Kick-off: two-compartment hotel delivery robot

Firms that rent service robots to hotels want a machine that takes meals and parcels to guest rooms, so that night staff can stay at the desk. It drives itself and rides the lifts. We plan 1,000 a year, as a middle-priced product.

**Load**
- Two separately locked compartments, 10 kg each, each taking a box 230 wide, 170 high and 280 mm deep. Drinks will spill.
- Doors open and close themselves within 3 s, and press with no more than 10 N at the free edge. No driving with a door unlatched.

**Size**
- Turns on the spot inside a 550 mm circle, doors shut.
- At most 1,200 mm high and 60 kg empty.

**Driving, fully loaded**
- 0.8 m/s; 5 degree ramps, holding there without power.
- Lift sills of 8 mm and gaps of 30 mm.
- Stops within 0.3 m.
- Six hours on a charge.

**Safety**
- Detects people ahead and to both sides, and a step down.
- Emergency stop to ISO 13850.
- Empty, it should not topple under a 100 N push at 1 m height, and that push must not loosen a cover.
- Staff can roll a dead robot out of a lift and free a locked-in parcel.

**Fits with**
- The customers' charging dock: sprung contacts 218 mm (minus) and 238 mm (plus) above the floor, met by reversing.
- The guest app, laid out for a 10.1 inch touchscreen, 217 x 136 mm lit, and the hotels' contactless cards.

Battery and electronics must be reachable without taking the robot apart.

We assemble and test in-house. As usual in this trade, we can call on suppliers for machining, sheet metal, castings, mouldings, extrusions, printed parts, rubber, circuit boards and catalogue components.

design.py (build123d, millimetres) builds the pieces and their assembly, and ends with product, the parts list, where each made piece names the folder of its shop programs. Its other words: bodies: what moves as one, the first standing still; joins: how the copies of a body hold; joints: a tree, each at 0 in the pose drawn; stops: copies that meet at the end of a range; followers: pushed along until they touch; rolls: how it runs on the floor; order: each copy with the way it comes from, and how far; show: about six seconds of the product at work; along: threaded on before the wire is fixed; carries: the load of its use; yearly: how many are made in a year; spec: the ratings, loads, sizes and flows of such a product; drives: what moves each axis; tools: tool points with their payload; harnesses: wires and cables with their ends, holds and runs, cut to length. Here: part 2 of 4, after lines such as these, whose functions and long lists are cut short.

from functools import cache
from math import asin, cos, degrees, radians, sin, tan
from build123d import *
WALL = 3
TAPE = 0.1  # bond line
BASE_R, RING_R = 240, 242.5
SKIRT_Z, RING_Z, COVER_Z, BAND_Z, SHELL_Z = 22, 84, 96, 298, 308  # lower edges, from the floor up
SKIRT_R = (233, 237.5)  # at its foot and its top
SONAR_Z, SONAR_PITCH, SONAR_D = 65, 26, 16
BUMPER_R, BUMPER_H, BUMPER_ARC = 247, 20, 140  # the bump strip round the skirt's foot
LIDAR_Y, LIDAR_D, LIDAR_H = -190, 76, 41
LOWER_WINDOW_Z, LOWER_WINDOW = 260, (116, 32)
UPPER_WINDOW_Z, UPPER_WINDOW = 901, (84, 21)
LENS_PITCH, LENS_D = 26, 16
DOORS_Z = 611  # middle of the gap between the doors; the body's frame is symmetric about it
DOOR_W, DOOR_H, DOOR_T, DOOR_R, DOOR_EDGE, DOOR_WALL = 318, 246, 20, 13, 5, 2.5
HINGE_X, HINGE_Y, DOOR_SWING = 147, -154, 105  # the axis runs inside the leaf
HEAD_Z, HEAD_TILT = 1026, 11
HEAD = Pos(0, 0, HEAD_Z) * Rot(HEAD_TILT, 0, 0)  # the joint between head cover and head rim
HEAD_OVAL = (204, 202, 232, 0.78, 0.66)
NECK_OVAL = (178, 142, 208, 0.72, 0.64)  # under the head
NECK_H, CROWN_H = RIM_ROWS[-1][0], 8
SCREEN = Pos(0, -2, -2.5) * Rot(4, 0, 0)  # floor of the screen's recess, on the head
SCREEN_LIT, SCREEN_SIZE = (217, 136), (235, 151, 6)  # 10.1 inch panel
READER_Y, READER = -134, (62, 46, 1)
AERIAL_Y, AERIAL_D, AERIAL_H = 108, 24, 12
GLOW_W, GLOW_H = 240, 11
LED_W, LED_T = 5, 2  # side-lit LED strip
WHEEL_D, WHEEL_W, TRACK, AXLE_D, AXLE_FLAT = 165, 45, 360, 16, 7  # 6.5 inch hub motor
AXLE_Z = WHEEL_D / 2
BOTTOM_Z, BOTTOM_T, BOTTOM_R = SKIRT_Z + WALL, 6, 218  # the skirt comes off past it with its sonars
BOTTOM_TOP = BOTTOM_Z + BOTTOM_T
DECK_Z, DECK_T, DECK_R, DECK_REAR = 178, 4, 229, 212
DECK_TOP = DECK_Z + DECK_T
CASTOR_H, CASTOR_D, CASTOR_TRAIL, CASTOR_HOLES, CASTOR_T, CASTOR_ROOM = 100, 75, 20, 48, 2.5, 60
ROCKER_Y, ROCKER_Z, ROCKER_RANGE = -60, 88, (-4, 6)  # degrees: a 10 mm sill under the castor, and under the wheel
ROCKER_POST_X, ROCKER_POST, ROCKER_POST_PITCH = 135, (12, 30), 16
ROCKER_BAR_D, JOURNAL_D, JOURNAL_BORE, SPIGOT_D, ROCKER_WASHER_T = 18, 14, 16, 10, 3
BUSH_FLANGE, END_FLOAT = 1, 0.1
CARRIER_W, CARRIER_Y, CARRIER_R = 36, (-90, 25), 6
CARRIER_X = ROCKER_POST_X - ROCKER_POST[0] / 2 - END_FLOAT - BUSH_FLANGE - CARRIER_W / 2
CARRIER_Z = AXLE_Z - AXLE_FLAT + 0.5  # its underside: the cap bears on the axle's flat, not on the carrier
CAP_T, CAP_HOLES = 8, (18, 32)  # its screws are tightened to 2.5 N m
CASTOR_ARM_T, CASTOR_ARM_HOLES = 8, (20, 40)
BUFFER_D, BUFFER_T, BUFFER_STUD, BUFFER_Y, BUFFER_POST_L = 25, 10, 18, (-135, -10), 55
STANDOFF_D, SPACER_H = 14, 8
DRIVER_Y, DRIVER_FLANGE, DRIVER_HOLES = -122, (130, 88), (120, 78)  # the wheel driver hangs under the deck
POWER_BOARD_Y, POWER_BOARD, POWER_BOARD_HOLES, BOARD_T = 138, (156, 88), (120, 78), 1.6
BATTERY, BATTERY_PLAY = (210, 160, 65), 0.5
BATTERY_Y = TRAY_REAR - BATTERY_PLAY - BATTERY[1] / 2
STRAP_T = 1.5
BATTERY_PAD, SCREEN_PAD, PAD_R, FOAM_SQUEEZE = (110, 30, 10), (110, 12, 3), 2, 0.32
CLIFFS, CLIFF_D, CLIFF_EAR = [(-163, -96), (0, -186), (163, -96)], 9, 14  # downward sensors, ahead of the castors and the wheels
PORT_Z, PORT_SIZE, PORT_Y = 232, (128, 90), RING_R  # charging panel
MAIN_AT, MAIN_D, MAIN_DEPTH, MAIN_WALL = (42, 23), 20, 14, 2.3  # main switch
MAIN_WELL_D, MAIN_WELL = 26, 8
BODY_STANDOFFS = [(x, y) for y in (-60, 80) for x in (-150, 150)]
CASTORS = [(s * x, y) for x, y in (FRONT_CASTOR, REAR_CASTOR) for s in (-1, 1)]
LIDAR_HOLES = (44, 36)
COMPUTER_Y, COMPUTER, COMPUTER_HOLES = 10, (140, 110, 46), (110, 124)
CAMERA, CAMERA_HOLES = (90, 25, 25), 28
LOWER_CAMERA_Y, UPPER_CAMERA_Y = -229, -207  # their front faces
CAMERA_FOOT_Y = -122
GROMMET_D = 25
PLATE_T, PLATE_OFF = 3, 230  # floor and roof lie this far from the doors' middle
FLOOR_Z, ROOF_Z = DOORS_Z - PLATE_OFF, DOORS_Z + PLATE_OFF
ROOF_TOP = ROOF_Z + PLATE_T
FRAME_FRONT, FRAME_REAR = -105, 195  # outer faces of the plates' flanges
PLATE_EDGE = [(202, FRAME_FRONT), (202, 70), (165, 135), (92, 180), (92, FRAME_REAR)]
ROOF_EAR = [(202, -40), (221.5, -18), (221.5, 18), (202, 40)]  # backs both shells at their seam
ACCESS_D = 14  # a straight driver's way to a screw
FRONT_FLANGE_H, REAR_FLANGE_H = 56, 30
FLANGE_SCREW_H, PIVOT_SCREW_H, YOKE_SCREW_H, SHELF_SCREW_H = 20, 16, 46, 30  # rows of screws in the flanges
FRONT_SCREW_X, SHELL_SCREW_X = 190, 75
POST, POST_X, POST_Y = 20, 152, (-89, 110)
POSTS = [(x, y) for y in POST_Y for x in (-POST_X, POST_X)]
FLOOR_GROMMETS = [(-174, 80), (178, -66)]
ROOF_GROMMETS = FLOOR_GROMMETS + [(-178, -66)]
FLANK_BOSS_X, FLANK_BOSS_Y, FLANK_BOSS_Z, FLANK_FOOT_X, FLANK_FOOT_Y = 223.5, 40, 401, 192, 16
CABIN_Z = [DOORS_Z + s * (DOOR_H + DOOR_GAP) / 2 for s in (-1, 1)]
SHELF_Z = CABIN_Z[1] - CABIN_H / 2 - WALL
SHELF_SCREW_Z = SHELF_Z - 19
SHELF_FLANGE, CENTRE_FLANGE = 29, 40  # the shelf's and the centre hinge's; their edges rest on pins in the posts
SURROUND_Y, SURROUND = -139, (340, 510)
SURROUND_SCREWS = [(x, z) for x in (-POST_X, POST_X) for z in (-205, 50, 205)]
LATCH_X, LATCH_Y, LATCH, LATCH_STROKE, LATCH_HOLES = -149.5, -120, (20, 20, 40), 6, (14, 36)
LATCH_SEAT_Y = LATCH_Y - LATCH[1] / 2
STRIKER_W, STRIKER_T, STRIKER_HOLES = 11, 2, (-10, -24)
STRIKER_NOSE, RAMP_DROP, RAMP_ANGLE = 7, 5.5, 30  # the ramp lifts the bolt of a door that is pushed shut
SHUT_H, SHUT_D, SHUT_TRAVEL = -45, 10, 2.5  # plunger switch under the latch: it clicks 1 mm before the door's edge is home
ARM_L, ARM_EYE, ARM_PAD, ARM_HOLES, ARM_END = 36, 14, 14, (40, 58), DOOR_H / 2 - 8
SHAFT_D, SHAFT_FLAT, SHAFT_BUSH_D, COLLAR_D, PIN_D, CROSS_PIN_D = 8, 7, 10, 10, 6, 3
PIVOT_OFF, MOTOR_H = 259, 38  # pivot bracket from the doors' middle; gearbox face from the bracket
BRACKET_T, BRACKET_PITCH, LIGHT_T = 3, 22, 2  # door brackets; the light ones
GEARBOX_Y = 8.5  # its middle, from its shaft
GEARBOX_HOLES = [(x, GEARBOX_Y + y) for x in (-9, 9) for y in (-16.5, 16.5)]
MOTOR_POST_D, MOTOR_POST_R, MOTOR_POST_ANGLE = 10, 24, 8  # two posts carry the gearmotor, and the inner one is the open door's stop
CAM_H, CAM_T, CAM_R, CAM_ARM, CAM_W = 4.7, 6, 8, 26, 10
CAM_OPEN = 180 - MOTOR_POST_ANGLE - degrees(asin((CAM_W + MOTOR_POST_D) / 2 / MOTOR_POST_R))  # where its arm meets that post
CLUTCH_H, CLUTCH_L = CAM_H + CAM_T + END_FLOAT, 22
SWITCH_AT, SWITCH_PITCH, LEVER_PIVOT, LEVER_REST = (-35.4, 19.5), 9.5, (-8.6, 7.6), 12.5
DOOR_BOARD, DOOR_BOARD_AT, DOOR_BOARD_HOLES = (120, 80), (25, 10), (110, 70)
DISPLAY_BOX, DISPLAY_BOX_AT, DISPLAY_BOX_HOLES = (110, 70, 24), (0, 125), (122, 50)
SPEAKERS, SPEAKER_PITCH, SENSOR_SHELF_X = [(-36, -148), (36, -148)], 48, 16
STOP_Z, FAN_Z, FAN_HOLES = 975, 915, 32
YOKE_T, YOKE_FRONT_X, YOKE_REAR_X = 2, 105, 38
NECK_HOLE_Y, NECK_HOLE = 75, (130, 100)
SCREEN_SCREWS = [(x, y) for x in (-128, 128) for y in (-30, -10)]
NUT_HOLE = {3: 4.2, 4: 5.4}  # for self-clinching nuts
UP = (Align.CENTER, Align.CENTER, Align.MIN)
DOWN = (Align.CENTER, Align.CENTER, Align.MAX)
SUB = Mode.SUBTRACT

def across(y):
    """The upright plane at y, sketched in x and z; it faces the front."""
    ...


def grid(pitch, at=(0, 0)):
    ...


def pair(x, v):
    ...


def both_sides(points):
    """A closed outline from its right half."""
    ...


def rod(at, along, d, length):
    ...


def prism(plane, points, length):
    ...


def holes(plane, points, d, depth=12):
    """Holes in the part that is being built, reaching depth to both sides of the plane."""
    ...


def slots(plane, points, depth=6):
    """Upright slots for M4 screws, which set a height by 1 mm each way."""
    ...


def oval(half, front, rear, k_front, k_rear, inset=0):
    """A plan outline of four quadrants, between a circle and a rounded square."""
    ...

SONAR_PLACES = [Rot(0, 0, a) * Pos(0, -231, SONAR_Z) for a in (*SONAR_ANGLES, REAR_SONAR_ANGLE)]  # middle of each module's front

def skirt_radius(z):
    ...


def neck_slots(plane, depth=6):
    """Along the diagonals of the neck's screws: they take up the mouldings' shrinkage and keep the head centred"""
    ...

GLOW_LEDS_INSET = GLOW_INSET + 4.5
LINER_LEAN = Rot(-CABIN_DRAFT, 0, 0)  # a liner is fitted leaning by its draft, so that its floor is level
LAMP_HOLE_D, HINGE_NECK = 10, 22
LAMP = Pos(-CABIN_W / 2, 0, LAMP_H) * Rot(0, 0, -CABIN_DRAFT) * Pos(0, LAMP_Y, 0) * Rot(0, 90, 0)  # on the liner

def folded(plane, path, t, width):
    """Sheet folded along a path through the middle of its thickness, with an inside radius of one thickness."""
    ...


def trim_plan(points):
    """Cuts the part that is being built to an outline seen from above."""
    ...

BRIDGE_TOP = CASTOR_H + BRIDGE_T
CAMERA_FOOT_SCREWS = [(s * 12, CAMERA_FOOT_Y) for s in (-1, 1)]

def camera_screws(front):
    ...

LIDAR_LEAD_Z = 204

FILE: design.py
def make_camera_bracket():
    """Stands behind the lidar and reaches over the slot's roof."""
    half, web, top = LIGHT_T / 2, CAMERA_FOOT_Y - 14, LOWER_WINDOW_Z - CAMERA[2] / 2 - DECK_TOP
    with BuildPart() as bracket:
        add(folded(Plane.YZ, [(CAMERA_FOOT_Y + 9, half), (web, half), (web, top - half), (LOWER_CAMERA_Y + 4, top - half)], LIGHT_T, 44))
        holes(Plane.XY, CAMERA_FOOT_SCREWS, 4.5)
        holes(Plane.XY.offset(top), camera_screws(LOWER_CAMERA_Y), 3.4)
        holes(across(web), [(0, LIDAR_LEAD_Z - DECK_TOP + 2)], 20)
    return bracket.part


def make_axle_cap():
    with BuildPart() as cap:
        with BuildSketch():
            RectangleRounded(CARRIER_W - 1, CAP_HOLES[1] + 19, 4)
        extrude(amount=CAP_T)
        holes(Plane.XY, grid(CAP_HOLES), 6.6)
    return cap.part


def frame_plate(way, edge, grommets):
    """Floor (-1) or roof (1): the face toward the cabins lies on z = 0, and the flanges point away from them."""
    front, rear, mid = FRAME_FRONT + PLATE_T / 2, FRAME_REAR - PLATE_T / 2, way * PLATE_T / 2
    drive = [(HINGE_X + s * BRACKET_PITCH / 2, way * PIVOT_SCREW_H) for s in (-1, 1)]
    with BuildPart() as plate:
        add(folded(Plane.YZ, [(front, way * FRONT_FLANGE_H), (front, mid), (rear, mid), (rear, way * REAR_FLANGE_H)], PLATE_T, 2 * BASE_R))
        trim_plan(both_sides(edge))
        holes(Plane.XY, POSTS, 5.5, PLATE_T)
        holes(Plane.XY, grommets, GROMMET_D)
        slots(across(front), drive)
        holes(across(front), [(s * FRONT_SCREW_X, way * FLANGE_SCREW_H) for s in (-1, 1)], 4.5)
        holes(across(rear), [(s * SHELL_SCREW_X, way * FLANGE_SCREW_H) for s in (-1, 1)], NUT_HOLE[4])
    return plate.part


FLANK_FOOT_SCREWS = grid((2 * FLANK_FOOT_X, 2 * FLANK_FOOT_Y))


def make_floor_plate():
    with BuildPart() as floor:
        add(frame_plate(-1, PLATE_EDGE, FLOOR_GROMMETS))
        holes(Plane.XY, BODY_STANDOFFS, 6.6)
        holes(Plane.XY, FLANK_FOOT_SCREWS, NUT_HOLE[4])
    return floor.part


DOOR_BOARD_SCREWS = grid(DOOR_BOARD_HOLES, DOOR_BOARD_AT)
DISPLAY_BOX_SCREWS = grid(DISPLAY_BOX_HOLES, DISPLAY_BOX_AT)


def make_roof_plate():
    with BuildPart() as roof:
        add(frame_plate(1, [PLATE_EDGE[0], *ROOF_EAR, *PLATE_EDGE[1:]], ROOF_GROMMETS))
        holes(Plane.XY, BODY_STANDOFFS, ACCESS_D)
        holes(Plane.XY, DOOR_BOARD_SCREWS + DISPLAY_BOX_SCREWS, 3)
        holes(across(FRAME_FRONT), [(s * x, h) for x, h in ((YOKE_FRONT_X, YOKE_SCREW_H), (SENSOR_SHELF_X, SHELF_SCREW_H)) for s in (-1, 1)], NUT_HOLE[4])
        holes(across(FRAME_REAR), [(s * YOKE_REAR_X, FLANGE_SCREW_H) for s in (-1, 1)], NUT_HOLE[4])
    return roof.part


def make_shelf():
    x, front, rear = POST_X - POST / 2 - PLATE_T / 2, POST_Y[0] - POST / 2, POST_Y[1] + POST / 2
    with BuildPart() as shelf:
        add(folded(Plane.XZ, both_sides([(x, -SHELF_FLANGE), (x, -PLATE_T / 2)]), PLATE_T, 400))
        trim_plan(both_sides([(POST_X, front), (POST_X, rear), (x - 9, rear), (x - 25, 178)]))
        holes(Plane.YZ, [(y, SHELF_SCREW_Z - SHELF_Z) for y in POST_Y], 5.5, POST_X)
    return shelf.part


def make_flank_bracket():
    half, h = LIGHT_T / 2, FLANK_BOSS_Z - FLOOR_Z
    foot, x = FLANK_FOOT_X - 8, FLANK_BOSS_X - half
    with BuildPart() as bracket:
        add(folded(Plane.XZ, [(foot, half), (x, half), (x, h + 7)], LIGHT_T, 2 * FLANK_BOSS_Y + 14))
        trim_plan([(foot, -25), (foot + 25, -50), (BASE_R, -50), (BASE_R, 50), (foot + 25, 50), (foot, 25)])
        holes(Plane.XY, FLANK_FOOT_SCREWS[2:], 4.5)
        holes(Plane.YZ.offset(x), [(s * FLANK_BOSS_Y, h) for s in (-1, 1)], 3.4)
    return bracket.part


CENTRE_SCREW_H = (-16, -32)


def make_centre_hinge():
    """Reaches through the gap between the doors; its origin lies on their axis."""
    y, side = POST_Y[0] - POST / 2 - HINGE_Y - BRACKET_T / 2, POST_X - HINGE_X
    with BuildPart() as hinge:
        add(folded(Plane.YZ, [(0, 0), (y, 0), (y, -CENTRE_FLANGE)], BRACKET_T, 80))
        neck = HINGE_NECK / 2
        trim_plan([(-8, 0), (8, 0), (neck, 12), (neck, 21), (33, 45), (33, 60), (-8, 60), (-8, 45), (-neck, 21), (-neck, 12)])
        Cylinder(8, BRACKET_T)
        holes(Plane.XY, [(0, 0)], SHAFT_D)
        holes(across(y), [(side, h) for h in CENTRE_SCREW_H], 5.5)
    return hinge.part


# A door drive's frame: origin on the axis, in the pivot bracket's face toward the door; z away from the door, y to the rear
DRIVES = [Pos(HINGE_X, HINGE_Y, DOORS_Z - PIVOT_OFF) * Rot(0, 180, 0), Pos(HINGE_X, HINGE_Y, DOORS_Z + PIVOT_OFF)]
DRIVE_BACK, DRIVE_DROP = FRAME_FRONT - HINGE_Y - BRACKET_T / 2, PIVOT_OFF - PLATE_OFF
SWITCH_T = 6.4
SWITCH_SEATS = [Pos(0, 0, BRACKET_T + SWITCH_T / 2) * Rot(0, flip, 0) * Pos(*SWITCH_AT, -SWITCH_T / 2) * Rot(0, 0, -90) for flip in (180, 0)]  # lower, upper
SWITCH_SCREWS = [[tuple((seat * Pos(s * SWITCH_PITCH / 2, 0)).position)[:2] for s in (-1, 1)] for seat in SWITCH_SEATS]
MOTOR_POSTS = pair(MOTOR_POST_R * cos(radians(MOTOR_POST_ANGLE)), MOTOR_POST_R * sin(radians(MOTOR_POST_ANGLE)))


def make_pivot_bracket():
    half, screws = BRACKET_T / 2, PIVOT_SCREW_H - DRIVE_DROP
    with BuildPart() as bracket:
        add(folded(Plane.YZ, [(-9, half), (DRIVE_BACK, half), (DRIVE_BACK, screws - 7)], BRACKET_T, 90))
        trim_plan(both_sides([(8, -9), (27.5, -2), (40, 14), (40, 29), (22, 40), (22, 60)]))
        holes(Plane.XY, [(0, 0)], SHAFT_BUSH_D)  # H7 for the flanged bush
        holes(Plane.XY, MOTOR_POSTS, 5.2)
        holes(Plane.XY, sum(SWITCH_SCREWS, []), 2)
        holes(across(DRIVE_BACK), [(s * BRACKET_PITCH / 2, screws) for s in (-1, 1)], NUT_HOLE[4])
    return bracket.part


def make_motor_bracket():
    """It floats on its two screws until the clutch has lined the gearbox up with the door shaft."""
    x, y = MOTOR_POSTS[1]
    with BuildPart() as bracket:
        with BuildSketch():
            with Locations((0, GEARBOX_Y)):
                RectangleRounded(28, 43, 4)
            with Locations((0, y)):
                SlotCenterToCenter(2 * x, MOTOR_POST_D + 3)
        extrude(amount=-BRACKET_T)
        holes(Plane.XY, [(0, 0)], 11)
        holes(Plane.XY, GEARBOX_HOLES, 3.4)
        holes(Plane.XY, MOTOR_POSTS, 6.4)
    return bracket.part


def make_door_cam():
    """Pinned to the door shaft. Its arm presses the switch as the door comes open, and then meets the motor post."""
    with BuildPart() as cam:
        with BuildSketch():
            Circle(CAM_R)
            SlotCenterPoint((CAM_ARM / 2, 0), (CAM_ARM, 0), CAM_W, rotation=CAM_OPEN - DOOR_SWING)
        extrude(amount=CAM_T / 2, both=True)
        holes(Plane.XY, [(0, 0)], SHAFT_D)
        holes(Plane.XZ, [(0, 0)], CROSS_PIN_D)
    return cam.part


def make_striker():
    half, back = STRIKER_T / 2, HINGE_Y + DOOR_T / 2 - LATCH_Y
    tip = (STRIKER_NOSE + RAMP_DROP / tan(radians(RAMP_ANGLE)), -RAMP_DROP)
    with BuildPart() as striker:
        add(folded(Plane.YZ, [tip, (STRIKER_NOSE, 0), (back + half, 0), (back + half, STRIKER_HOLES[1] - 5)], STRIKER_T, STRIKER_W))
        with BuildSketch():  # 1 mm round the bolt, but 0.3 behind it, so that the locked door keeps its gasket squeezed
            with Locations((0, -0.35)):
                RectangleRounded(7, 6.3, 2)
        extrude(amount=STRIKER_T, both=True, mode=SUB)
        holes(across(back), [(0, z) for z in STRIKER_HOLES], 3.4)
    return striker.part


SENSOR_SHELF_Z = UPPER_WINDOW_Z - CAMERA[2] / 2
SPEAKER_SCREWS = [(x, y + s * SPEAKER_PITCH / 2) for x, y in SPEAKERS for s in (-1, 1)]


def make_sensor_shelf():
    """Carries the upper camera and the speakers."""
    half, screws = LIGHT_T / 2, ROOF_Z + SHELF_SCREW_H - SENSOR_SHELF_Z
    y = FRAME_FRONT - half
    with BuildPart() as shelf:
        add(folded(Plane.YZ, [(UPPER_CAMERA_Y + 6, -half), (y, -half), (y, screws - 8)], LIGHT_T, 104))
        holes(Plane.XY, camera_screws(UPPER_CAMERA_Y), 3.4)
        holes(Plane.XY, SPEAKER_SCREWS, NUT_HOLE[3])
        holes(across(y), [(s * SENSOR_SHELF_X, screws) for s in (-1, 1)], 4.5)
    return shelf.part


YOKE_H = NECK_H - WALL  # its top, in the head's frame


def make_head_yoke():
    """Stands on the roof's flanges and carries the head; its rear leg takes the stop button and the fan."""
    front, rear = FRAME_FRONT + PLATE_T + YOKE_T / 2, FRAME_REAR + YOKE_T / 2
    top = lambda y: HEAD_Z - ROOF_Z + y * tan(radians(HEAD_TILT)) + (YOKE_H - YOKE_T / 2) / cos(radians(HEAD_TILT))
    seat = Plane(Pos(0, 0, -ROOF_Z) * HEAD).offset(YOKE_H)
    with BuildPart() as yoke:
        add(folded(Plane.YZ, [(front, YOKE_SCREW_H - 12), (front, top(front)), (rear, top(rear)), (rear, FLANGE_SCREW_H - 9)], YOKE_T, 240))
        add(prism(seat.offset(-300), both_sides([(125, -160), (125, 126), (52, 150), (52, 220)]), 310), mode=Mode.INTERSECT)
        with BuildSketch(across(front)):
            RectangleRounded(170, 210, 20)
        extrude(amount=YOKE_T, both=True, mode=SUB)
        with BuildSketch(seat):
            with Locations((0, NECK_HOLE_Y)):
                RectangleRounded(NECK_HOLE[0] + 4, NECK_HOLE[1] + 4, 17)
        extrude(amount=5, both=True, mode=SUB)
        neck_slots(seat)
        slots(across(front), [(s * YOKE_FRONT_X, YOKE_SCREW_H) for s in (-1, 1)])
        slots(across(rear), [(s * YOKE_REAR_X, FLANGE_SCREW_H) for s in (-1, 1)])
        holes(across(rear), [(0, STOP_Z - ROOF_Z)], 22.3)  # 22 mm stop button
        holes(across(rear), [(0, FAN_Z - ROOF_Z)], 35)
        holes(across(rear), grid((FAN_HOLES, FAN_HOLES), (0, FAN_Z - ROOF_Z)), NUT_HOLE[3])
    return yoke.part


def make_screen_strap():
    (x, y0), (_, y1) = SCREEN_SCREWS[-2:]
    with BuildPart() as strap:
        with BuildSketch():
            with Locations((0, (y0 + y1) / 2)):
                RectangleRounded(2 * x + 12, y1 - y0 + 12, 4)
        extrude(amount=STRAP_T)
        holes(Plane.XY, SCREEN_SCREWS, 3.4)
    return strap.part


def foam_pad(size):
    with BuildPart() as pad:
        with BuildSketch():
            RectangleRounded(*size[:2], PAD_R)
        extrude(amount=size[2])
    return pad.part


def make_battery_pad():
    return foam_pad(BATTERY_PAD)


def make_screen_pad():
    return foam_pad(SCREEN_PAD)


# ======================================================================== sawn, turned and milled pieces

def flatted(d, across_flat, z0, z1):
    """A round bar with a flat toward +y."""
    return rod((0, 0, z0), (0, 0, 1), d, z1 - z0).split(across(across_flat - d / 2))


def turned(profile):
    """A solid of revolution from (diameter, z) points, from one end to the other."""
    with BuildPart() as part:
        with BuildSketch(Plane.XZ):
            Polygon((0, profile[0][1]), *[(d / 2, z) for d, z in profile], (0, profile[-1][1]), align=None)
        revolve(axis=Axis.Z)
    return part.part


LEAD_IN = 0.5
M5_END, M6_END, STUD_END = (5, 4.2, 9, 12), (6, 5, 14, 17), (6, 5, 20, 23)  # blind threads: size, tap drill, depth of the thread and of the hole
BASE_STANDOFF_L, CASTOR_STANDOFF_L, BODY_STANDOFF_L = DECK_Z - BOTTOM_TOP, DECK_Z - BRIDGE_TOP, FLOOR_Z - PLATE_T - DECK_TOP
MOTOR_POST_L = MOTOR_H - 2 * BRACKET_T


def end_threads(end, z0, z1, points=((0, 0),)):
    """Blind threads in both ends of the part that is being built."""
    size, drill, tapped, deep = end
    bore = turned([(size, 0), (size, tapped), (drill, tapped), (drill, deep), (0.2, deep + 0.28 * drill)])
    add([Pos(*p, z) * Rot(turn, 0, 0) * bore for p in points for z, turn in ((z0, 0), (z1, 180))], mode=SUB)


def pillar(d, length, end=M6_END):
    """A bar with a thread in each end."""
    with BuildPart() as part:
        Cylinder(d / 2, length, align=UP)
        chamfer(part.edges().filter_by(GeomType.CIRCLE), LEAD_IN)
        end_threads(end, 0, length)
    return part.part


def make_base_standoff():
    return pillar(STANDOFF_D, BASE_STANDOFF_L)


def make_castor_standoff():
    return pillar(STANDOFF_D, CASTOR_STANDOFF_L)


def make_body_standoff():
    return pillar(STANDOFF_D, BODY_STANDOFF_L)


def make_buffer_post():
    return pillar(STANDOFF_D, BUFFER_POST_L, STUD_END)


def make_motor_post():
    return pillar(MOTOR_POST_D, MOTOR_POST_L, M5_END)


def tube(d, bore, length):
    with BuildPart() as part:
        Cylinder(d / 2, length, align=UP)
        Cylinder(bore / 2, length, align=UP, mode=SUB)
    return part.part


ROCKER_POST_HOLES = [(0, s * ROCKER_POST_PITCH / 2) for s in (-1, 1)]


def make_rocker_post():
    """Flat bar from the bottom plate to the deck; it holds one end of the rockers' shaft."""
    with BuildPart() as post:
        Box(*ROCKER_POST, BASE_STANDOFF_L, align=UP)
        holes(Plane.YZ, [(0, ROCKER_Z - BOTTOM_TOP)], SPIGOT_D)  # H7
        chamfer(post.edges().filter_by(GeomType.CIRCLE), LEAD_IN)
        end_threads(M6_END, 0, BASE_STANDOFF_L, ROCKER_POST_HOLES)
    return post.part


JOURNAL_X = [CARRIER_X + s * (CARRIER_W / 2 + BUSH_FLANGE + END_FLOAT) for s in (-1, 1)]
ROCKER_END = JOURNAL_X[1] + ROCKER_POST[0] - 1
JOURNAL_FIT_D, SPIGOT_FIT_D = JOURNAL_D - 0.04, SPIGOT_D - 0.04
ROCKER_HALF = [(ROCKER_BAR_D, JOURNAL_X[0]), (JOURNAL_FIT_D, JOURNAL_X[0]), (JOURNAL_FIT_D, JOURNAL_X[1] - 0.3), (JOURNAL_FIT_D - 0.6, JOURNAL_X[1]),
               (SPIGOT_FIT_D, JOURNAL_X[1]), (SPIGOT_FIT_D, ROCKER_END - LEAD_IN), (SPIGOT_FIT_D - 1, ROCKER_END)]
ROCKER_PROFILE = [*[(d, -x) for d, x in reversed(ROCKER_HALF)], *ROCKER_HALF]


def make_rocker_shaft():
    """Both rockers turn on it, so their bearings are in line wherever the posts stand."""
    with BuildPart() as shaft:
        add(turned(ROCKER_PROFILE))
        end_threads(M6_END, -ROCKER_END, ROCKER_END)
    return shaft.part


CARRIER_H, CAP_TAP_DEPTH = CASTOR_H - CARRIER_Z, 15


def make_wheel_carrier():
    """A rocker's rear half. Its underside lies on z = 0, and the wheel's load presses the axle into the groove."""
    with BuildPart() as carrier:
        with BuildSketch():
            with Locations((0, sum(CARRIER_Y) / 2)):
                RectangleRounded(CARRIER_W, CARRIER_Y[1] - CARRIER_Y[0], CARRIER_R)
        extrude(amount=CARRIER_H)
        with BuildSketch(Plane.YZ):
            SlotCenterPoint((0, 0), (0, AXLE_Z - CARRIER_Z), AXLE_D)
        extrude(amount=CARRIER_W, both=True, mode=SUB)
        holes(Plane.YZ, [(ROCKER_Y, ROCKER_Z - CARRIER_Z)], JOURNAL_BORE, CARRIER_W)  # H7 for the flanged bushes
        chamfer(carrier.edges().filter_by(GeomType.CIRCLE).filter_by(lambda e: e.is_closed), BUSH_FLANGE)
        for plane, points in ((Plane.XY, grid(CAP_HOLES)), (Plane.XY.offset(CARRIER_H), grid(CASTOR_ARM_HOLES, (0, ROCKER_Y)))):
            holes(plane, points, 6, CAP_TAP_DEPTH)
            holes(plane, points, 5, CAP_TAP_DEPTH + 3)
    return carrier.part


POST_SLOT = [(3.1, 10), (3.1, 8.2), (5.5, 8.2), (5.5, 6.6), (2.8, 3.9)]  # half of a 6 mm T-slot
POST_L, POST_CORE, POST_TAP = ROOF_Z - FLOOR_Z, 4.2, 15
SHELF_PIN_Z, CENTRE_PIN_Z = SHELF_Z - SHELF_FLANGE - CROSS_PIN_D / 2, DOORS_Z - CENTRE_FLANGE - CROSS_PIN_D / 2


def post_section():
    with BuildSketch() as section:
        RectangleRounded(POST, POST, 1.5)
        with PolarLocations(0, 4):
            Polygon(*reversed(both_sides(POST_SLOT)), align=None, mode=SUB)
        Circle(POST_CORE / 2, mode=SUB)
    return section.sketch


def make_frame_post():
    with BuildPart() as post:
        extrude(post_section(), POST_L)
        for z in (0, POST_L):
            holes(Plane.XY.offset(z), [(0, 0)], 5, POST_TAP)
        holes(Plane.YZ, [(0, SHELF_PIN_Z - FLOOR_Z)], CROSS_PIN_D)
        holes(Plane.XZ, [(0, CENTRE_PIN_Z - FLOOR_Z)], CROSS_PIN_D)
    return post.part


ARM_T, ARM_ROOT = 3, 6


def arm_section(bore):
    with BuildSketch() as section:
        Circle(ARM_EYE / 2)
        RectangleRounded(ARM_HOLES[1] + 6, ARM_T, 0.6, align=(Align.MAX, Align.MIN))
        Polygon((0, ARM_T), (0, ARM_ROOT), (-ARM_PAD, ARM_ROOT), (4 - ARM_HOLES[0], ARM_T), align=None)
        Circle(bore / 2, mode=SUB)
    return section.sketch


def make_hinge_arm():
    """A length of extrusion: the eye takes the door shaft or a bush, and the tail is screwed to the door skin."""
    with BuildPart() as arm:
        extrude(arm_section(SHAFT_D), ARM_L / 2, both=True)
        holes(Plane.XZ, [(-x, 0) for x in ARM_HOLES], 3.2)
        holes(Plane.XZ, [(0, 0)], CROSS_PIN_D)
    return arm.part


SHAFT_FIT_D, SHAFT_TOP, SHAFT_ARM = SHAFT_D - 0.04, 22, CABIN_Z[1] + ARM_END - DOORS_Z - PIVOT_OFF
SHAFT_PROFILE = [(SHAFT_FIT_D - 1, SHAFT_ARM - 26), (SHAFT_FIT_D, SHAFT_ARM - 25.5), (SHAFT_FIT_D, SHAFT_ARM), (COLLAR_D, SHAFT_ARM),
                 (COLLAR_D, -BUSH_FLANGE - END_FLOAT), (SHAFT_FIT_D, -BUSH_FLANGE - END_FLOAT), (SHAFT_FIT_D, SHAFT_TOP - LEAD_IN), (SHAFT_FIT_D - 1, SHAFT_TOP)]
SHAFT_PINS = (SHAFT_ARM - ARM_L / 2, CAM_H + CAM_T / 2)


def make_door_shaft():
    """In a door drive's frame; hinge arm and cam are pinned to it, and its flat takes the clutch."""
    with BuildPart() as shaft:
        add(turned(SHAFT_PROFILE))
        with Locations((0, SHAFT_FLAT, CAM_H + CAM_T)):
            Box(SHAFT_D, SHAFT_D, SHAFT_TOP, align=UP, mode=SUB)
        holes(Plane.XZ, [(0, z) for z in SHAFT_PINS], CROSS_PIN_D)
    return shaft.part


ARM_GAP = CABIN_Z[1] - ARM_END - DOORS_Z  # from the doors' middle to the nearer arms
PIN_SHOULDER, PIN_END, PIN_FIT_D, PIN_PRESS_D = ARM_GAP - BUSH_FLANGE - END_FLOAT, 18, PIN_D - 0.04, SHAFT_D + 0.04
PIN_PROFILE = [(PIN_FIT_D - 1, -PIN_END), (PIN_FIT_D, LEAD_IN - PIN_END), (PIN_FIT_D, -PIN_SHOULDER), (PIN_PRESS_D - 1, -PIN_SHOULDER),
               (PIN_PRESS_D, LEAD_IN - PIN_SHOULDER), (PIN_PRESS_D, BRACKET_T / 2), (COLLAR_D, BRACKET_T / 2), (COLLAR_D, PIN_SHOULDER),
               (PIN_FIT_D, PIN_SHOULDER), (PIN_FIT_D, PIN_END - LEAD_IN), (PIN_FIT_D - 1, PIN_END)]


def make_centre_pin():
    return turned(PIN_PROFILE)


def bare_board(size, pitch):
    with BuildPart() as board:
        Box(*size, BOARD_T, align=UP)
        holes(Plane.XY, grid(pitch), 3.2)
    return board.part


def make_power_board():
    return bare_board(POWER_BOARD, POWER_BOARD_HOLES)


def make_door_board():
    return bare_board(DOOR_BOARD, DOOR_BOARD_HOLES)


# ======================================================================== standard parts

def shank(d, length):
    tip = min(0.12 * d, 0.6)
    return [(d - 2 * tip, -length), (d, tip - length), (d, 0)]


def socket_screw(profile, key):
    with BuildPart() as screw:
        add(turned(profile))
        with BuildSketch(Plane.XY.offset(profile[-1][1])):
            RegularPolygon(key / 2, 6, major_radius=False)
        extrude(amount=-0.55 * profile[-1][1], mode=SUB)
    return screw.part


@cache
def button_screw(d, length):  # ISO 7380
    head, key = {3: (5.7, 2), 4: (7.6, 2.5), 5: (9.5, 3), 6: (10.5, 4)}[d]
    h = 0.55 * d
    return socket_screw([*shank(d, length), (head, 0), (head, 0.15 * h), (0.8 * head, 0.62 * h), (0.46 * head, h)], key)


@cache
def cap_screw(d, length):  # ISO 4762
    head, key = {2: (3.8, 1.5), 3: (5.5, 2.5), 6: (10, 5)}[d]
    return socket_screw([*shank(d, length), (head, 0), (head, 0.9 * d), (0.9 * head, d)], key)


@cache
def make_tapping_screw():  # 2.9 x 9.5
    with BuildPart() as screw:
        add(turned([(0.6, -9.5), (2.9, -7.2), (2.9, 0), (5.5, 0), (5.5, 1.4), (3.6, 2.4)]))
        with Locations((0, 0, 2.4)):
            Box(3, 0.7, 2.6, mode=SUB)
            Box(0.7, 3, 2.6, mode=SUB)
    return screw.part


def hexagon(flats, bore, length):
    with BuildPart() as part:
        with BuildSketch():
            RegularPolygon(flats / 2, 6, major_radius=False)
            Circle(bore / 2, mode=SUB)
        extrude(amount=length)
    return part.part


def brass_pillar(stud):
    with BuildPart() as spacer:
        add(hexagon(5.5, 3, SPACER_H))
        add(rod((0, 0, -stud), (0, 0, 1), 3, stud + 2))
    return spacer.part


@cache
def clinch_nut(d):
    body, h = {3: (6.3, 1.5), 4: (7.9, 2)}[d]
    with BuildPart() as nut:
        add(turned([(NUT_HOLE[d], -0.9), (NUT_HOLE[d], 0), (body, 0), (body, h)]))
        holes(Plane.XY, [(0, 0)], d)
    return nut.part


def spring_pin(length):  # ISO 8752, as driven in
    with BuildPart() as pin:
        add(turned([(2.4, 0), (CROSS_PIN_D, 0.6), (CROSS_PIN_D, length - 0.6), (2.4, length)]))
        holes(Plane.XY, [(0, 0)], CROSS_PIN_D - 1.2, length)
        Box(CROSS_PIN_D, 0.36, length, align=(Align.MIN, Align.CENTER, Align.MIN), mode=SUB)
    return pin.part


def make_slot_nut():
    """Bears on the slot's lips at z = 0; its sprung ball presses on the slot's floor, and keeps it where it is put."""
    with BuildPart() as nut:
        add(prism(Plane.XZ.offset(-9), both_sides([(3.6, -3), (5, -1.5), (5, 0), (2.9, 0), (2.9, 1.3)]), 14))
        holes(Plane.XY, [(0, 0)], 5)
        with Locations((0, 6, POST_SLOT[-1][1] - POST_SLOT[1][1] + 1.75)):
            Sphere(1.75)
    return nut.part


def make_buffer():
    """Its stud points to -z."""
    return turned([*shank(6, BUFFER_STUD), (BUFFER_D, 0), (BUFFER_D, 2), (BUFFER_D - 5, BUFFER_T - 1), (BUFFER_D - 8, BUFFER_T)])


def flanged_bush(bore, d, length, flange):
    with BuildPart() as bush:
        add(turned([(d - 0.6, BUSH_FLANGE - length), (d, BUSH_FLANGE - length + 0.6), (d, 0), (flange, 0), (flange, BUSH_FLANGE)]))
        holes(Plane.XY, [(0, 0)], bore, length)
    return bush.part


def grommet(panel):
    with BuildPart() as ring:
        add(turned([(26, -2), (28.5, 0), (GROMMET_D, 0), (GROMMET_D, panel), (30, panel), (28, panel + 2)]))
        holes(Plane.XY, [(0, 0)], 19)
    return ring.part


MOUNT_H = 4.5


def make_tie_mount():
    """Self-adhesive; the cable lies along y."""
    with BuildPart() as mount:
        Box(19, 19, 1.5, align=UP)
        Box(7, 10, MOUNT_H, align=UP)
        with Locations((0, 0, 1.5)):
            Box(8, 5, 1.6, align=UP, mode=SUB)
    return mount.part


# ======================================================================== bought units

def ring_of(points):
    """A ring from its section, given as (radius, z)."""
    with BuildPart() as ring:
        with BuildSketch(Plane.XZ):
            Polygon(*points, align=None)
        revolve(axis=Axis.Z)
    return ring.part


# Hub motor: axis along z, the tyre's middle on z = 0, the axle toward -z with its flat toward +x
AXLE_L, AXLE_SEAT = TRACK / 2 - CARRIER_X + CARRIER_W / 2, CARRIER_W + END_FLOAT
HUB_R, HUB_BEARING_Z = 62, (-21, 9)
RELEASE_Z, RELEASE_T, RELEASE_R, RELEASE_L, RELEASE_W = -34.5, 3, (35, 40), 92, 10  # the brake's hand release
RELEASE_ANGLE, RELEASE_SWING = 25, 20  # its lever points to the rear, this far above level, and is lifted to free the wheel


def make_hub_axle():
    with BuildPart() as axle:
        add(turned([(AXLE_D - 1, -AXLE_L), (AXLE_D, LEAD_IN - AXLE_L), (AXLE_D, AXLE_SEAT - AXLE_L), (17, AXLE_SEAT - AXLE_L), (17, 19)]))
        with Locations((AXLE_FLAT + 5, 0, -AXLE_L)):
            Box(10, 20, AXLE_SEAT + 2, align=UP, mode=SUB)
        add([rod((0, 0, -AXLE_L), (0, 0, 1), 8.5, AXLE_L - 4), rod((0, 0, -6), (1, 0, 0), 5.5, 10)], mode=SUB)  # the cable's way
    return axle.part


def make_hub_stator():
    with BuildPart() as stator:
        add(ring_of([(8.5, -3), (30, -3), (30, -11), (52, -11), (52, 11), (30, 11), (30, 3), (8.5, 3)]))
        with PolarLocations(46, 27):
            Box(18, 4.5, 22, mode=SUB)
    return stator.part


def make_hub_winding():
    with BuildPart() as winding:
        with PolarLocations(43.5, 27):
            Box(11, 4, 23)
        add([ring_of([(37, s * 11), (50, s * 11), (48, s * 15), (39, s * 15)]) for s in (-1, 1)])
    return winding.part


def make_hub_rotor():
    return ring_of([(55.5, -17), (HUB_R, -17), (HUB_R, 21), (30, 22.5), (0, 22.5), (0, 20), (15, 20), (15, 19.1), (17.55, 19.1),
                    (17.55, 9), (22, 9), (23, 18), (55.5, 17)])


def make_hub_cover():
    with BuildPart() as cover:
        add(ring_of([(8.7, -23), (30, -23), (48, -21), (HUB_R, -21), (HUB_R, -17), (23, -17), (22, -11), (17.55, -11), (17.55, -21.1), (8.7, -21.1)]))
        with Locations((0, 0, -21)), PolarLocations(57.5, 6):
            Cylinder(3.5, 2.4, align=DOWN)
    return cover.part


def make_hub_brake():
    """Coil, springs and pressure plate, fast on the axle; without current they press on the disc."""
    (inner, outer), z0, z1 = RELEASE_R, RELEASE_Z - END_FLOAT, RELEASE_Z + RELEASE_T + END_FLOAT
    return ring_of([(8.5, -44), (38, -44), (outer, -42), (outer, z0), (inner, z0), (inner, z1), (outer, z1), (outer, -26.2), (8.5, -26.2)])


def make_release_lever():
    """Its ring turns in the brake, lifts the pressure plate on ramps and latches there; the ramps are left out"""
    with BuildPart() as lever:
        with BuildSketch():
            Circle(RELEASE_R[1])
            SlotCenterPoint((RELEASE_L / 2, 0), (RELEASE_L, 0), RELEASE_W)
            Circle(RELEASE_R[0] + END_FLOAT, mode=SUB)
        extrude(amount=RELEASE_T)
    return lever.part


def make_hub_brake_disc():
    return ring_of([(20, -26), (38, -26), (38, -23), (20, -23)])


def make_tyre():
    with BuildPart() as tyre:
        with BuildSketch(Plane.XZ) as section:
            with Locations((HUB_R, 0)):
                Rectangle(WHEEL_D / 2 - HUB_R, WHEEL_W, align=(Align.MIN, Align.CENTER))
            fillet(section.vertices().group_by(Axis.X)[-1], 7)
            with Locations((WHEEL_D / 2, -7), (WHEEL_D / 2, 7)):
                Rectangle(4, 2.5, mode=SUB)
        revolve(axis=Axis.Z)
    return tyre.part


# Castor: the plate's top on z = 0, the wheel trailing at +y
CASTOR_AXLE = (0, CASTOR_TRAIL, CASTOR_D / 2 - CASTOR_H)


def make_castor_plate():
    with BuildPart() as plate:
        with BuildSketch():
            RectangleRounded(60, 60, 5)
        extrude(amount=-CASTOR_T)
        holes(Plane.XY, grid((CASTOR_HOLES, CASTOR_HOLES)), 5.5)
        add(turned([(7.2, -14), (11.6, -12.2), (8, -12.2), (8, -5.9), (36.8, -5.9), (28.8, -CASTOR_T)]))  # ball race and king pin
    return plate.part

def make_castor_fork():
    with BuildPart() as fork:
        add(folded(Plane.XZ, both_sides([(13.5, -80), (13.5, -11)]), 2, 80))
        add(prism(Plane.YZ.offset(-20), [(-20, -10), (-20, -18), (13, -69), (22, -71), (29, -64), (20, -10)], 40), mode=Mode.INTERSECT)
        add(turned([(40, -10), (36.8, -6)]))
        holes(Plane.XY.offset(-8), [(0, 0)], 8.2, 5)
        add(rod(Vector(CASTOR_AXLE) - (18, 0, 0), (1, 0, 0), 6, 36))
        add([rod(Vector(CASTOR_AXLE) + (s * 14.5, 0, 0), (s, 0, 0), 10.5, 4) for s in (-1, 1)])
    return fork.part


def make_castor_wheel():
    r = CASTOR_D / 2
    half = [(3.1, 12.3), (7.4, 12.3), (7.4, 4), (r - 10, 4), (r - 10, 10), (r - 3, 10), (r - 1, 9), (r, 7)]
    return ring_of(half + [(x, -z) for x, z in reversed(half)])


# Door gearmotor, in a door drive's frame with its mounting face on z = 0
GEARBOX, MOTOR_D, MOTOR_END = (32, 46, 25), 24.4, 62.5
GEAR_D, GEAR_T, GEAR_Z = 22, 5, 9.5  # the output wheel


def make_door_gearbox():
    with BuildPart() as gearbox:
        with BuildSketch():
            with Locations((0, GEARBOX_Y)):
                RectangleRounded(*GEARBOX[:2], 3)
        extrude(amount=GEARBOX[2])
        Cylinder(5, 0.8, align=DOWN)
        holes(Plane.XY, [(0, 0)], 6.1, GEARBOX[2])
        holes(Plane.XY.offset(GEAR_Z), [(0, 0)], GEAR_D + 1, GEAR_T / 2 + 0.1)
        holes(Plane.XY, GEARBOX_HOLES, 3, 5)
    return gearbox.part


def make_door_motor():
    with BuildPart() as motor:
        add(rod((0, MOTOR_END, GEARBOX[2] / 2), (0, -1, 0), MOTOR_D, 31))
        add(rod((0, MOTOR_END, GEARBOX[2] / 2), (0, 1, 0), 9.8, 2.4))
        with Locations(*[(x, MOTOR_END + 4, GEARBOX[2] / 2) for x in (-8, 8)]):
            Box(0.5, 8, 2.8)
    return motor.part


def make_gearbox_shaft():
    with BuildPart() as shaft:
        add(rod((0, 0, -3), (0, 0, 1), 6, GEARBOX[2] + 3))
        add(flatted(6, 5.5, -14, -3))
        add(rod((0, 0, GEAR_Z - GEAR_T / 2), (0, 0, 1), GEAR_D, GEAR_T))
    return shaft.part


def make_slip_clutch():
    with BuildPart() as clutch:
        add(turned([(14, 0), (14, 8), (16, 8), (16, 15), (14, 15), (14, CLUTCH_L)]))
        add(flatted(SHAFT_D, SHAFT_FLAT + 0.02, 0, SHAFT_TOP - CLUTCH_H), mode=SUB)
        add(flatted(6.02, 5.52, MOTOR_H - 14.1 - CLUTCH_H, CLUTCH_L), mode=SUB)
    return clutch.part


SWITCH_TAGS, SWITCH_TAG_Y = (-8, 0.8, 8), -9.3  # common, normally open, normally closed


def make_switch_case():
    with BuildPart() as case:
        with Locations((0, 2.2)):
            Box(19.8, 10.2, SWITCH_T, align=UP)
        holes(Plane.XY, [(s * SWITCH_PITCH / 2, 0) for s in (-1, 1)], 2.35)
        holes(Plane.XY.offset(SWITCH_T / 2), [LEVER_PIVOT], 1.3, 1.9)
        with Locations(*[(x, SWITCH_TAG_Y + 3.2, SWITCH_T / 2) for x in SWITCH_TAGS]):
            Box(0.5, 6.4, 3.2)
    return case.part


def make_switch_lever():
    with BuildPart() as lever:
        Cylinder(0.6, 3.6)
        with Locations((8, 0)):
            Box(16, 0.3, 3.6)
    return lever.part


# Latch: origin on the bolt's axis, level with the striker
LATCH_BACK, LATCH_THREAD = LATCH_SEAT_Y - LATCH_Y, 4.5


def make_latch_body():
    with BuildPart() as latch:
        with Locations((0, 0, 4)):
            Box(*LATCH, align=UP)
        add(turned([(5.2, 4), (5.2, 8), (8.2, 8), (8.2, 27 + LATCH_STROKE), (3.2, 27 + LATCH_STROKE), (3.2, LATCH[2] + 4)]), mode=SUB)
        holes(across(LATCH_BACK), [(0, z) for z in LATCH_HOLES], 3, LATCH_THREAD)
    return latch.part


def make_latch_bolt():
    """The knob on its tail frees the door by hand, once the rear shell is off."""
    return turned([(3.5, -4), (5, -2.5), (5, 8), (8, 8), (8, 27), (3, 27), (3, 52), (12, 52), (12, 56)])


# Plunger switch: the panel's front on z = 0
SHUT_DEPTH, SHUT_TAGS = 18, 5


def make_shut_switch():
    with BuildPart() as switch:
        add(turned([(SHUT_D, -SHUT_DEPTH), (SHUT_D, 0), (13, 0), (12, 1.5)]))
        add(prism(Plane.YZ.offset(-1.2), both_sides([(4.6, -9), (5.6, -WALL - 0.6), (5.6, -WALL - 0.05)]), 2.4))  # spring barbs
        holes(Plane.XY, [(0, 0)], 4.2, 9)
        with Locations(*[(0, s * SHUT_TAGS / 2, -SHUT_DEPTH) for s in (-1, 1)]):
            Box(2.8, 0.5, 5, align=DOWN)
    return switch.part


def make_shut_plunger():
    tip = SURROUND_Y - HINGE_Y - DOOR_T / 2
    return turned([(4, -7), (4, tip - 0.8), (2.4, tip)])


def sockets(*mouths):
    """Cuts sockets into the unit that is being built: each is its mouth, the way out, the row of pins, and width, height, depth."""
    add([Solid.make_box(w, h, d, Plane(Plane(at, x_dir=row, z_dir=out).from_local_coords((-w / 2, -h / 2, -d)), x_dir=row, z_dir=out))
         for at, out, row, (w, h, d) in mouths], mode=SUB)


X, Y, Z = Vector(1, 0, 0), Vector(0, 1, 0), Vector(0, 0, 1)
PLUGS = {"XT60": (15.9, 8.6, 8), "MR30": (12.1, 5.9, 6), **{f"JST PH {pins}": (2.2 + 2 * pins, 4.9, 4.5) for pins in (2, 4, 5, 7)},
         **{f"JST XH {pins}": (2.7 + 2.5 * pins, 6.1, 5) for pins in (2, 3, 4, 5)},
         "Micro-Fit 2x2": (7.3, 7.3, 6), "USB-A": (12.5, 5.1, 12), "USB-C": (8.5, 2.7, 6.5), "RJ45": (11.9, 7, 13), "SMA": (6.4, 6.4, 4)}
DRIVER = (108, 88, 32)
SONAR_BOX = (46, 12, 22)
# Each unit's sockets, in its own frame: plug, mouth, way out, row of pins
PORTS = {
    "Battery": {"out": ("XT60", (-BATTERY[0] / 2, 12, 32), -X, Y), "data": ("JST XH 3", (-BATTERY[0] / 2, -12, 32), -X, Y)},
    "Wheel driver": {"power": ("XT60", (DRIVER[0] / 2, 22, 22), X, Y),
                     "bus in": ("JST XH 5", (-DRIVER[0] / 2, 22, 22), -X, Y), "bus out": ("JST PH 4", (-DRIVER[0] / 2, -28, 25), -X, Y),
                     **{f"{port} {n}": (plug, (s * x, DRIVER[1] / 2, h), Y, X) for n, s in ((1, 1), (2, -1))
                        for port, plug, x, h in (("phases", "MR30", 42, 10), ("encoder", "JST PH 7", 23, 10), ("brake", "JST XH 2", 33, 24))}},
    "Sonar": {"in": ("JST PH 4", (14, 7.5, SONAR_BOX[2] / 2), Z, X), "out": ("JST PH 4", (-14, 7.5, SONAR_BOX[2] / 2), Z, X)},
    "Navigation computer": {"power": ("Micro-Fit 2x2", (55, COMPUTER[1] / 2, 32), Y, X), "lan": ("RJ45", (-COMPUTER[0] / 2, 38, 22), -X, Y),
                            "lidar": ("USB-A", (-8, -COMPUTER[1] / 2, 26), -Y, X), "camera": ("USB-A", (22, -COMPUTER[1] / 2, 26), -Y, X)},
    "Lower camera": {"usb": ("USB-C", (0, CAMERA[1], 4), Y, X)},
    "Upper camera": {"usb": ("USB-C", (0, CAMERA[1], 4), Y, X)},
    "Display computer": {"lan": ("RJ45", (-DISPLAY_BOX[0] / 2, 0, 13), -X, Y), "camera": ("USB-A", (-42, -DISPLAY_BOX[1] / 2, 12), -Y, X),
                         "power": ("JST XH 4", (20, -24, DISPLAY_BOX[2]), Z, X), "speakers": ("JST PH 4", (-30, -24, DISPLAY_BOX[2]), Z, X),
                         "screen": ("USB-C", (-5, -15, DISPLAY_BOX[2]), Z, X), "aerial": ("SMA", (-30, 5, DISPLAY_BOX[2]), Z, X),
                         "reader": ("JST PH 5", (42, -12, DISPLAY_BOX[2]), Z, X)},
    "Cabin lamp": {"in": ("JST PH 2", (0, 0, -6), -Z, Y)},
    "Touchscreen": {"usb": ("USB-C", (0, 55, -5), -Z, X)},
}


def cut_ports(unit):
    sockets(*[(at, out, row, PLUGS[plug]) for plug, at, out, row in PORTS[unit].values()])
    for plug, at, out, row in PORTS[unit].values():
        if plug == "XT60":
            add([rod(row * s * 3.6 - out + at, -out, 4.3, PLUGS[plug][2]) for s in (-1, 1)])


def boxed_unit(name, size, flange, pitch, hole, fins):
    """A finned case on a fixing flange."""
    with BuildPart() as unit:
        Box(*size, align=UP)
        fillet(unit.edges().filter_by(Axis.Z), 3)
        Box(*flange, 2, align=UP)
        holes(Plane.XY, grid(pitch), hole)
        with Locations((*fins[0], size[2])), GridLocations(7, 0, fins[1], 1):
            Box(4, fins[2], 8, mode=SUB)
        cut_ports(name)
    return unit.part


def make_wheel_driver():
    return boxed_unit("Wheel driver", DRIVER, DRIVER_FLANGE, DRIVER_HOLES, 3.4, ((0, -16), 12, 56))


def make_navigation_computer():
    return boxed_unit("Navigation computer", COMPUTER, (126, 136), COMPUTER_HOLES, 4.5, ((0, 0), 18, COMPUTER[1]))


def make_display_computer():
    return boxed_unit("Display computer", DISPLAY_BOX, (132, 62), DISPLAY_BOX_HOLES, 3.4, ((18, 18), 8, 34))


def make_battery():
    with BuildPart() as battery:
        Box(*BATTERY, align=UP)
        fillet(battery.edges(), 4)
        cut_ports("Battery")
    return battery.part


def make_lidar():
    with BuildPart() as lidar:
        add(turned([(LIDAR_D, 0), (LIDAR_D, 20), (LIDAR_D - 3, 20), (LIDAR_D - 3, 21), (LIDAR_D - 1, 21), (LIDAR_D - 3, LIDAR_H - 2), (LIDAR_D - 7, LIDAR_H)]))
        holes(Plane.XY, grid(LIDAR_HOLES), 3, 6)
    return lidar.part


def depth_camera(name, barrel):
    """Its front lies on y = 0, and its two lenses stand out by barrel."""
    with BuildPart() as camera:
        with BuildSketch(Plane.XZ):
            RectangleRounded(CAMERA[0], CAMERA[2], 8)
        extrude(amount=-CAMERA[1])
        add([rod((s * LENS_PITCH / 2, 0, 0), -Y, LENS_D - 4, barrel) for s in (-1, 1)])
        holes(Plane.XY.offset(-CAMERA[2] / 2), camera_screws(0), 3, 5)
        cut_ports(name)
    return camera.part


SONAR_CAN_L = 6


def make_sonar():
    """Its front lies on y = 0."""
    with BuildPart() as sonar:
        Box(*SONAR_BOX, align=(Align.CENTER, Align.MIN, Align.CENTER))
        add([rod((s * SONAR_PITCH / 2, 0, 0), -Y, SONAR_D - 4, SONAR_CAN_L - 0.5) for s in (-1, 1)])
        cut_ports("Sonar")
    return sonar.part


CLIFF_BOX = (14, 16, 14)


def make_cliff_sensor():
    """Its nose looks down through the bottom plate."""
    with BuildPart() as sensor:
        Box(*CLIFF_BOX, align=UP)
        Box(10, CLIFF_EAR + 5, 2, align=(Align.CENTER, Align.MAX, Align.MIN))
        Cylinder(CLIFF_D / 2, BOTTOM_T - 1, align=DOWN)
        holes(Plane.XY, [(0, -CLIFF_EAR)], 3.4)
    return sensor.part


def make_bump_strip():
    """A rubber safety edge with two contact strips inside, taped to the skirt; drawn solid"""
    top = SKIRT_Z + BUMPER_H
    with BuildPart() as strip:
        with BuildSketch(Plane.XZ.rotated((0, 0, -90 - BUMPER_ARC / 2))) as section:
            Polygon((SKIRT_R[0] + TAPE, SKIRT_Z), (BUMPER_R, SKIRT_Z), (BUMPER_R, top), (skirt_radius(top) + TAPE, top), align=None)
            fillet(section.vertices().group_by(Axis.X)[-1], 4)
        revolve(axis=Axis.Z, revolution_arc=BUMPER_ARC)
    return strip.part


CARD_READER = (56, 40, 5)


def make_card_reader():
    with BuildPart() as reader:
        with BuildSketch():
            RectangleRounded(*CARD_READER[:2], 3)
        extrude(amount=-CARD_READER[2])
    return reader.part


def make_touchscreen():
    with BuildPart() as screen:
        Box(*SCREEN_SIZE, align=UP)
        with Locations((0, 50, 0)):
            Box(90, 36, 5, align=DOWN)  # its controller
        cut_ports("Touchscreen")
    return screen.part


def make_aerial():
    with BuildPart() as aerial:
        Cylinder(AERIAL_D / 2, AERIAL_H, align=UP)
        fillet(aerial.edges().sort_by(Axis.Z)[-1], 2.5)
        Cylinder(5, 11, align=DOWN)
    return aerial.part


SPEAKER_BOX = (28, 40, 14)


def make_speaker():
    with BuildPart() as speaker:
        with BuildSketch():
            RectangleRounded(*SPEAKER_BOX[:2], 4)
        extrude(amount=SPEAKER_BOX[2])
        with BuildSketch():
            SlotCenterToCenter(SPEAKER_PITCH, 9, rotation=90)
        extrude(amount=3)
        with BuildSketch(Plane.XY.offset(SPEAKER_BOX[2])):
            SlotOverall(34, 22, rotation=90)
        extrude(amount=-2, taper=45, mode=SUB)
        holes(Plane.XY, [(0, s * SPEAKER_PITCH / 2) for s in (-1, 1)], 3.4)
    return speaker.part


def make_fan():
    with BuildPart() as fan:
        with BuildSketch():
            RectangleRounded(40, 40, 4)
            Circle(19, mode=SUB)
            Circle(10)
        extrude(amount=10)
        Box(39, 2.5, 1.5, align=UP)
        Box(2.5, 39, 1.5, align=UP)
        with Locations((0, 0, 6)), PolarLocations(13.5, 7):
            Box(9, 8, 0.8, rotation=(40, 0, 0))
        holes(Plane.XY, grid((FAN_HOLES, FAN_HOLES)), 3.4)
    return fan.part


# Stop button: the panel's front on z = 0
def make_stop_body():
    with BuildPart() as stop:
        add(turned([(22, -16), (22, 0), (29.5, 0), (29.5, 11)]))
        add(rod((0, 0, -3), Z, 16.2, 15), mode=SUB)
    return stop.part


def make_stop_head():
    return turned([(16, 2), (16, 20), (30, 20), (40, 27), (40, 34), (34, 37.5), (16, 39)])


def make_stop_contacts():
    with BuildPart() as contacts:
        with Locations((0, 0, -13)):
            Box(38, 28, 8, align=DOWN)
            Box(38, 20, 34, align=DOWN)
            Cylinder(11, 3, align=DOWN, mode=SUB)
    return contacts.part


def make_main_switch():
    with BuildPart() as switch:
        add(turned([(MAIN_D, -MAIN_DEPTH), (MAIN_D, 0), (23, 0), (22, 2)]))
        add(prism(Plane.XZ.offset(-1.5), both_sides([(9.5, -8), (10.6, -MAIN_WALL - 0.6), (10.6, -MAIN_WALL - 0.05)]), 3))  # spring barbs
        add(prism(Plane.YZ.offset(-5), [(-7, 2), (7, 2), (7, 5.5), (0, 3)], 10))
        with Locations((0, -3.5, -MAIN_DEPTH), (0, 3.5, -MAIN_DEPTH)):
            Box(4.8, 0.8, 8, align=DOWN)
    return switch.part


def make_cabin_lamp():
    with BuildPart() as lamp:
        add(turned([(9.6, -6), (9.6, 0), (36, 0), (36, 3), (30, 5)]))
        cut_ports("Cabin lamp")
    return lamp.part


LED_R, LED_GAP = 235.4, 6
LED_TURN = 38  # where the strip's ends meet


def make_ring_leds():
    with BuildPart() as strip:
        with BuildSketch(Plane.XZ):
            with Locations((LED_R, LED_T / 2)):
                Rectangle(LED_W, LED_T)
        revolve(axis=Axis.Z, revolution_arc=360 - LED_GAP)
    return strip.part


HEAD_LEDS_INSET = 3


def led_arc(outline, inset, half_width, end_y):
    """A strip that follows an outline round the front and shines outward; it hangs from z = 0."""
    with BuildPart() as strip:
        with BuildSketch():
            make_face(oval(*outline, inset).edges())
            make_face(oval(*outline, inset + LED_W).edges(), mode=SUB)
        extrude(amount=LED_T, dir=-Z)
        trim_plan(both_sides([(half_width, -BASE_R), (half_width, end_y)]))
    return strip.part


def make_head_leds():
    return led_arc(NECK_OVAL, HEAD_LEDS_INSET, BASE_R, 130)


def make_crescent_leds():
    return led_arc(HEAD_OVAL, GLOW_LEDS_INSET, GLOW_W / 2 - 5, 0)


# ======================================================================== places

SIDES = (-1, 1)
WHEELS, LEVELS = {1: "left", 2: "right"}, {1: "lower", 2: "upper"}  # as seen from the front
HUBS = [Plane((s * TRACK / 2, 0, AXLE_Z), x_dir=-Z, z_dir=s * X).location for s in SIDES]
CASTOR_PLACES = [Pos(x, y, CASTOR_H) for x, y in CASTORS]
FLANKS = [Rot(0, 0, 180), Rot(0, 0, 0)]
ROCKER_ENDS = [Pos(0, ROCKER_Y, ROCKER_Z) * Rot(0, s * 90, 0) for s in SIDES]  # z runs outward along the shaft
DOORS = [Pos(0, HINGE_Y, z) * Rot(90, 0, 0) for z in CABIN_Z]
LINERS = [Pos(0, SURROUND_Y + WALL, z) * LINER_LEAN for z in CABIN_Z]
LATCHES = [Pos(LATCH_X, LATCH_Y, z) for z in CABIN_Z]
SHUT_SWITCHES = [Pos(LATCH_X, SURROUND_Y, z + SHUT_H) * Rot(90, 0, 0) for z in CABIN_Z]
SWITCHES = [drive * seat for drive, seat in zip(DRIVES, SWITCH_SEATS)]
LEVERS = [place * Pos(*LEVER_PIVOT, SWITCH_T / 2) * Rot(0, 0, LEVER_REST) for place in SWITCHES]
GEARMOTORS = [drive * Pos(0, 0, MOTOR_H) for drive in DRIVES]
PORT = Plane((0, PORT_Y, PORT_Z), x_dir=-X, z_dir=Y).location
MAIN_SWITCH = PORT * Pos(*MAIN_AT, -MAIN_WELL)
READER_SEAT = HEAD * Pos(0, READER_Y, CROWN_H - WALL)
STOP = Plane((0, FRAME_REAR + YOKE_T, STOP_Z), x_dir=X, z_dir=Y).location
FAN = Plane((0, FRAME_REAR, FAN_Z), x_dir=X, z_dir=-Y).location
UNITS = {
    "Battery-1": Pos(0, BATTERY_Y, BRIDGE_TOP + LIGHT_T),
    "Wheel driver-1": Pos(0, DRIVER_Y, DECK_Z) * Rot(0, 180, 0),
    "Navigation computer-1": Pos(0, COMPUTER_Y, DECK_TOP),
    "Lower camera-1": Pos(0, LOWER_CAMERA_Y, LOWER_WINDOW_Z),
    "Upper camera-1": Pos(0, UPPER_CAMERA_Y, UPPER_WINDOW_Z),
    "Display computer-1": Pos(*DISPLAY_BOX_AT, ROOF_TOP),
    "Touchscreen-1": HEAD * SCREEN * Pos(0, 0, -2.5 - SCREEN_SIZE[2]),
    **{f"Cabin lamp-{k}": liner * LAMP for k, liner in enumerate(LINERS, 1)},
    **{f"Sonar-{n}": place for n, place in enumerate(SONAR_PLACES, 1)},
}
POST_FRONT, SLOT_LIP = POST_Y[0] - POST / 2, POST_SLOT[0][1] - POST_SLOT[1][1]
# Where a screw meets a post's slot: the surround's six, the centre hinge's two, the shelf's four
SLOT_SEATS = [*[Plane((x, POST_FRONT, DOORS_Z + z), x_dir=X, z_dir=-Y).location for x, z in SURROUND_SCREWS + [(POST_X, h) for h in CENTRE_SCREW_H]],
              *[Plane((s * (POST_X - POST / 2), y, SHELF_SCREW_Z), x_dir=-s * Y, z_dir=-s * X).location for s in SIDES for y in POST_Y]]
REST_PINS = [Pos(POST_X, POST_FRONT - BRACKET_T, CENTRE_PIN_Z) * Rot(-90, 0, 0),
             *[Pos(s * (POST_X - POST / 2 - PLATE_T), y, SHELF_PIN_Z) * Rot(0, s * 90, 0) for s in SIDES for y in POST_Y]]
MOUNTS = [*[Pos(s * 32, -22, DECK_Z) * Rot(0, 180, 0) for s in SIDES],  # wheel cables
          *[Pos(-100, y, DECK_TOP) for y in (80, -35)],  # driver's supply
          Pos(-52, -30, ROOF_TOP), Pos(-76, -10, ROOF_TOP),  # camera and speaker cables
          *[Pos(x, y, ROOF_TOP) * Rot(0, 0, 90) for x, y in ((-105, 45), (-115, -50), (130, 12))],  # trunk, cabins, lower drive
          Pos(122, -45, ROOF_TOP), Pos(122, -45, FLOOR_Z - PLATE_T) * Rot(0, 180, 0),  # upper and lower drive
          *[Pos(x, y, DECK_TOP) for x in (92, 118) for y in (45, -40)],  # driver's bus, edge sensors
          *[Pos(x, -190, DECK_Z) * Rot(0, 180, 90) for x in (45, -60)]]  # cliff sensors
MOUNT_SEATS = ["Deck-1"] * 4 + ["Roof plate-1"] * 6 + ["Floor plate-1"] + ["Deck-1"] * 6


def from_above(points, z):
    return [Pos(x, y, z) for x, y in points]


def from_below(points, z):
    return [Pos(x, y, z) * Rot(180, 0, 0) for x, y in points]


def from_rear(points, y):
    return [Pos(x, y, z) * Rot(-90, 0, 0) for x, z in points]
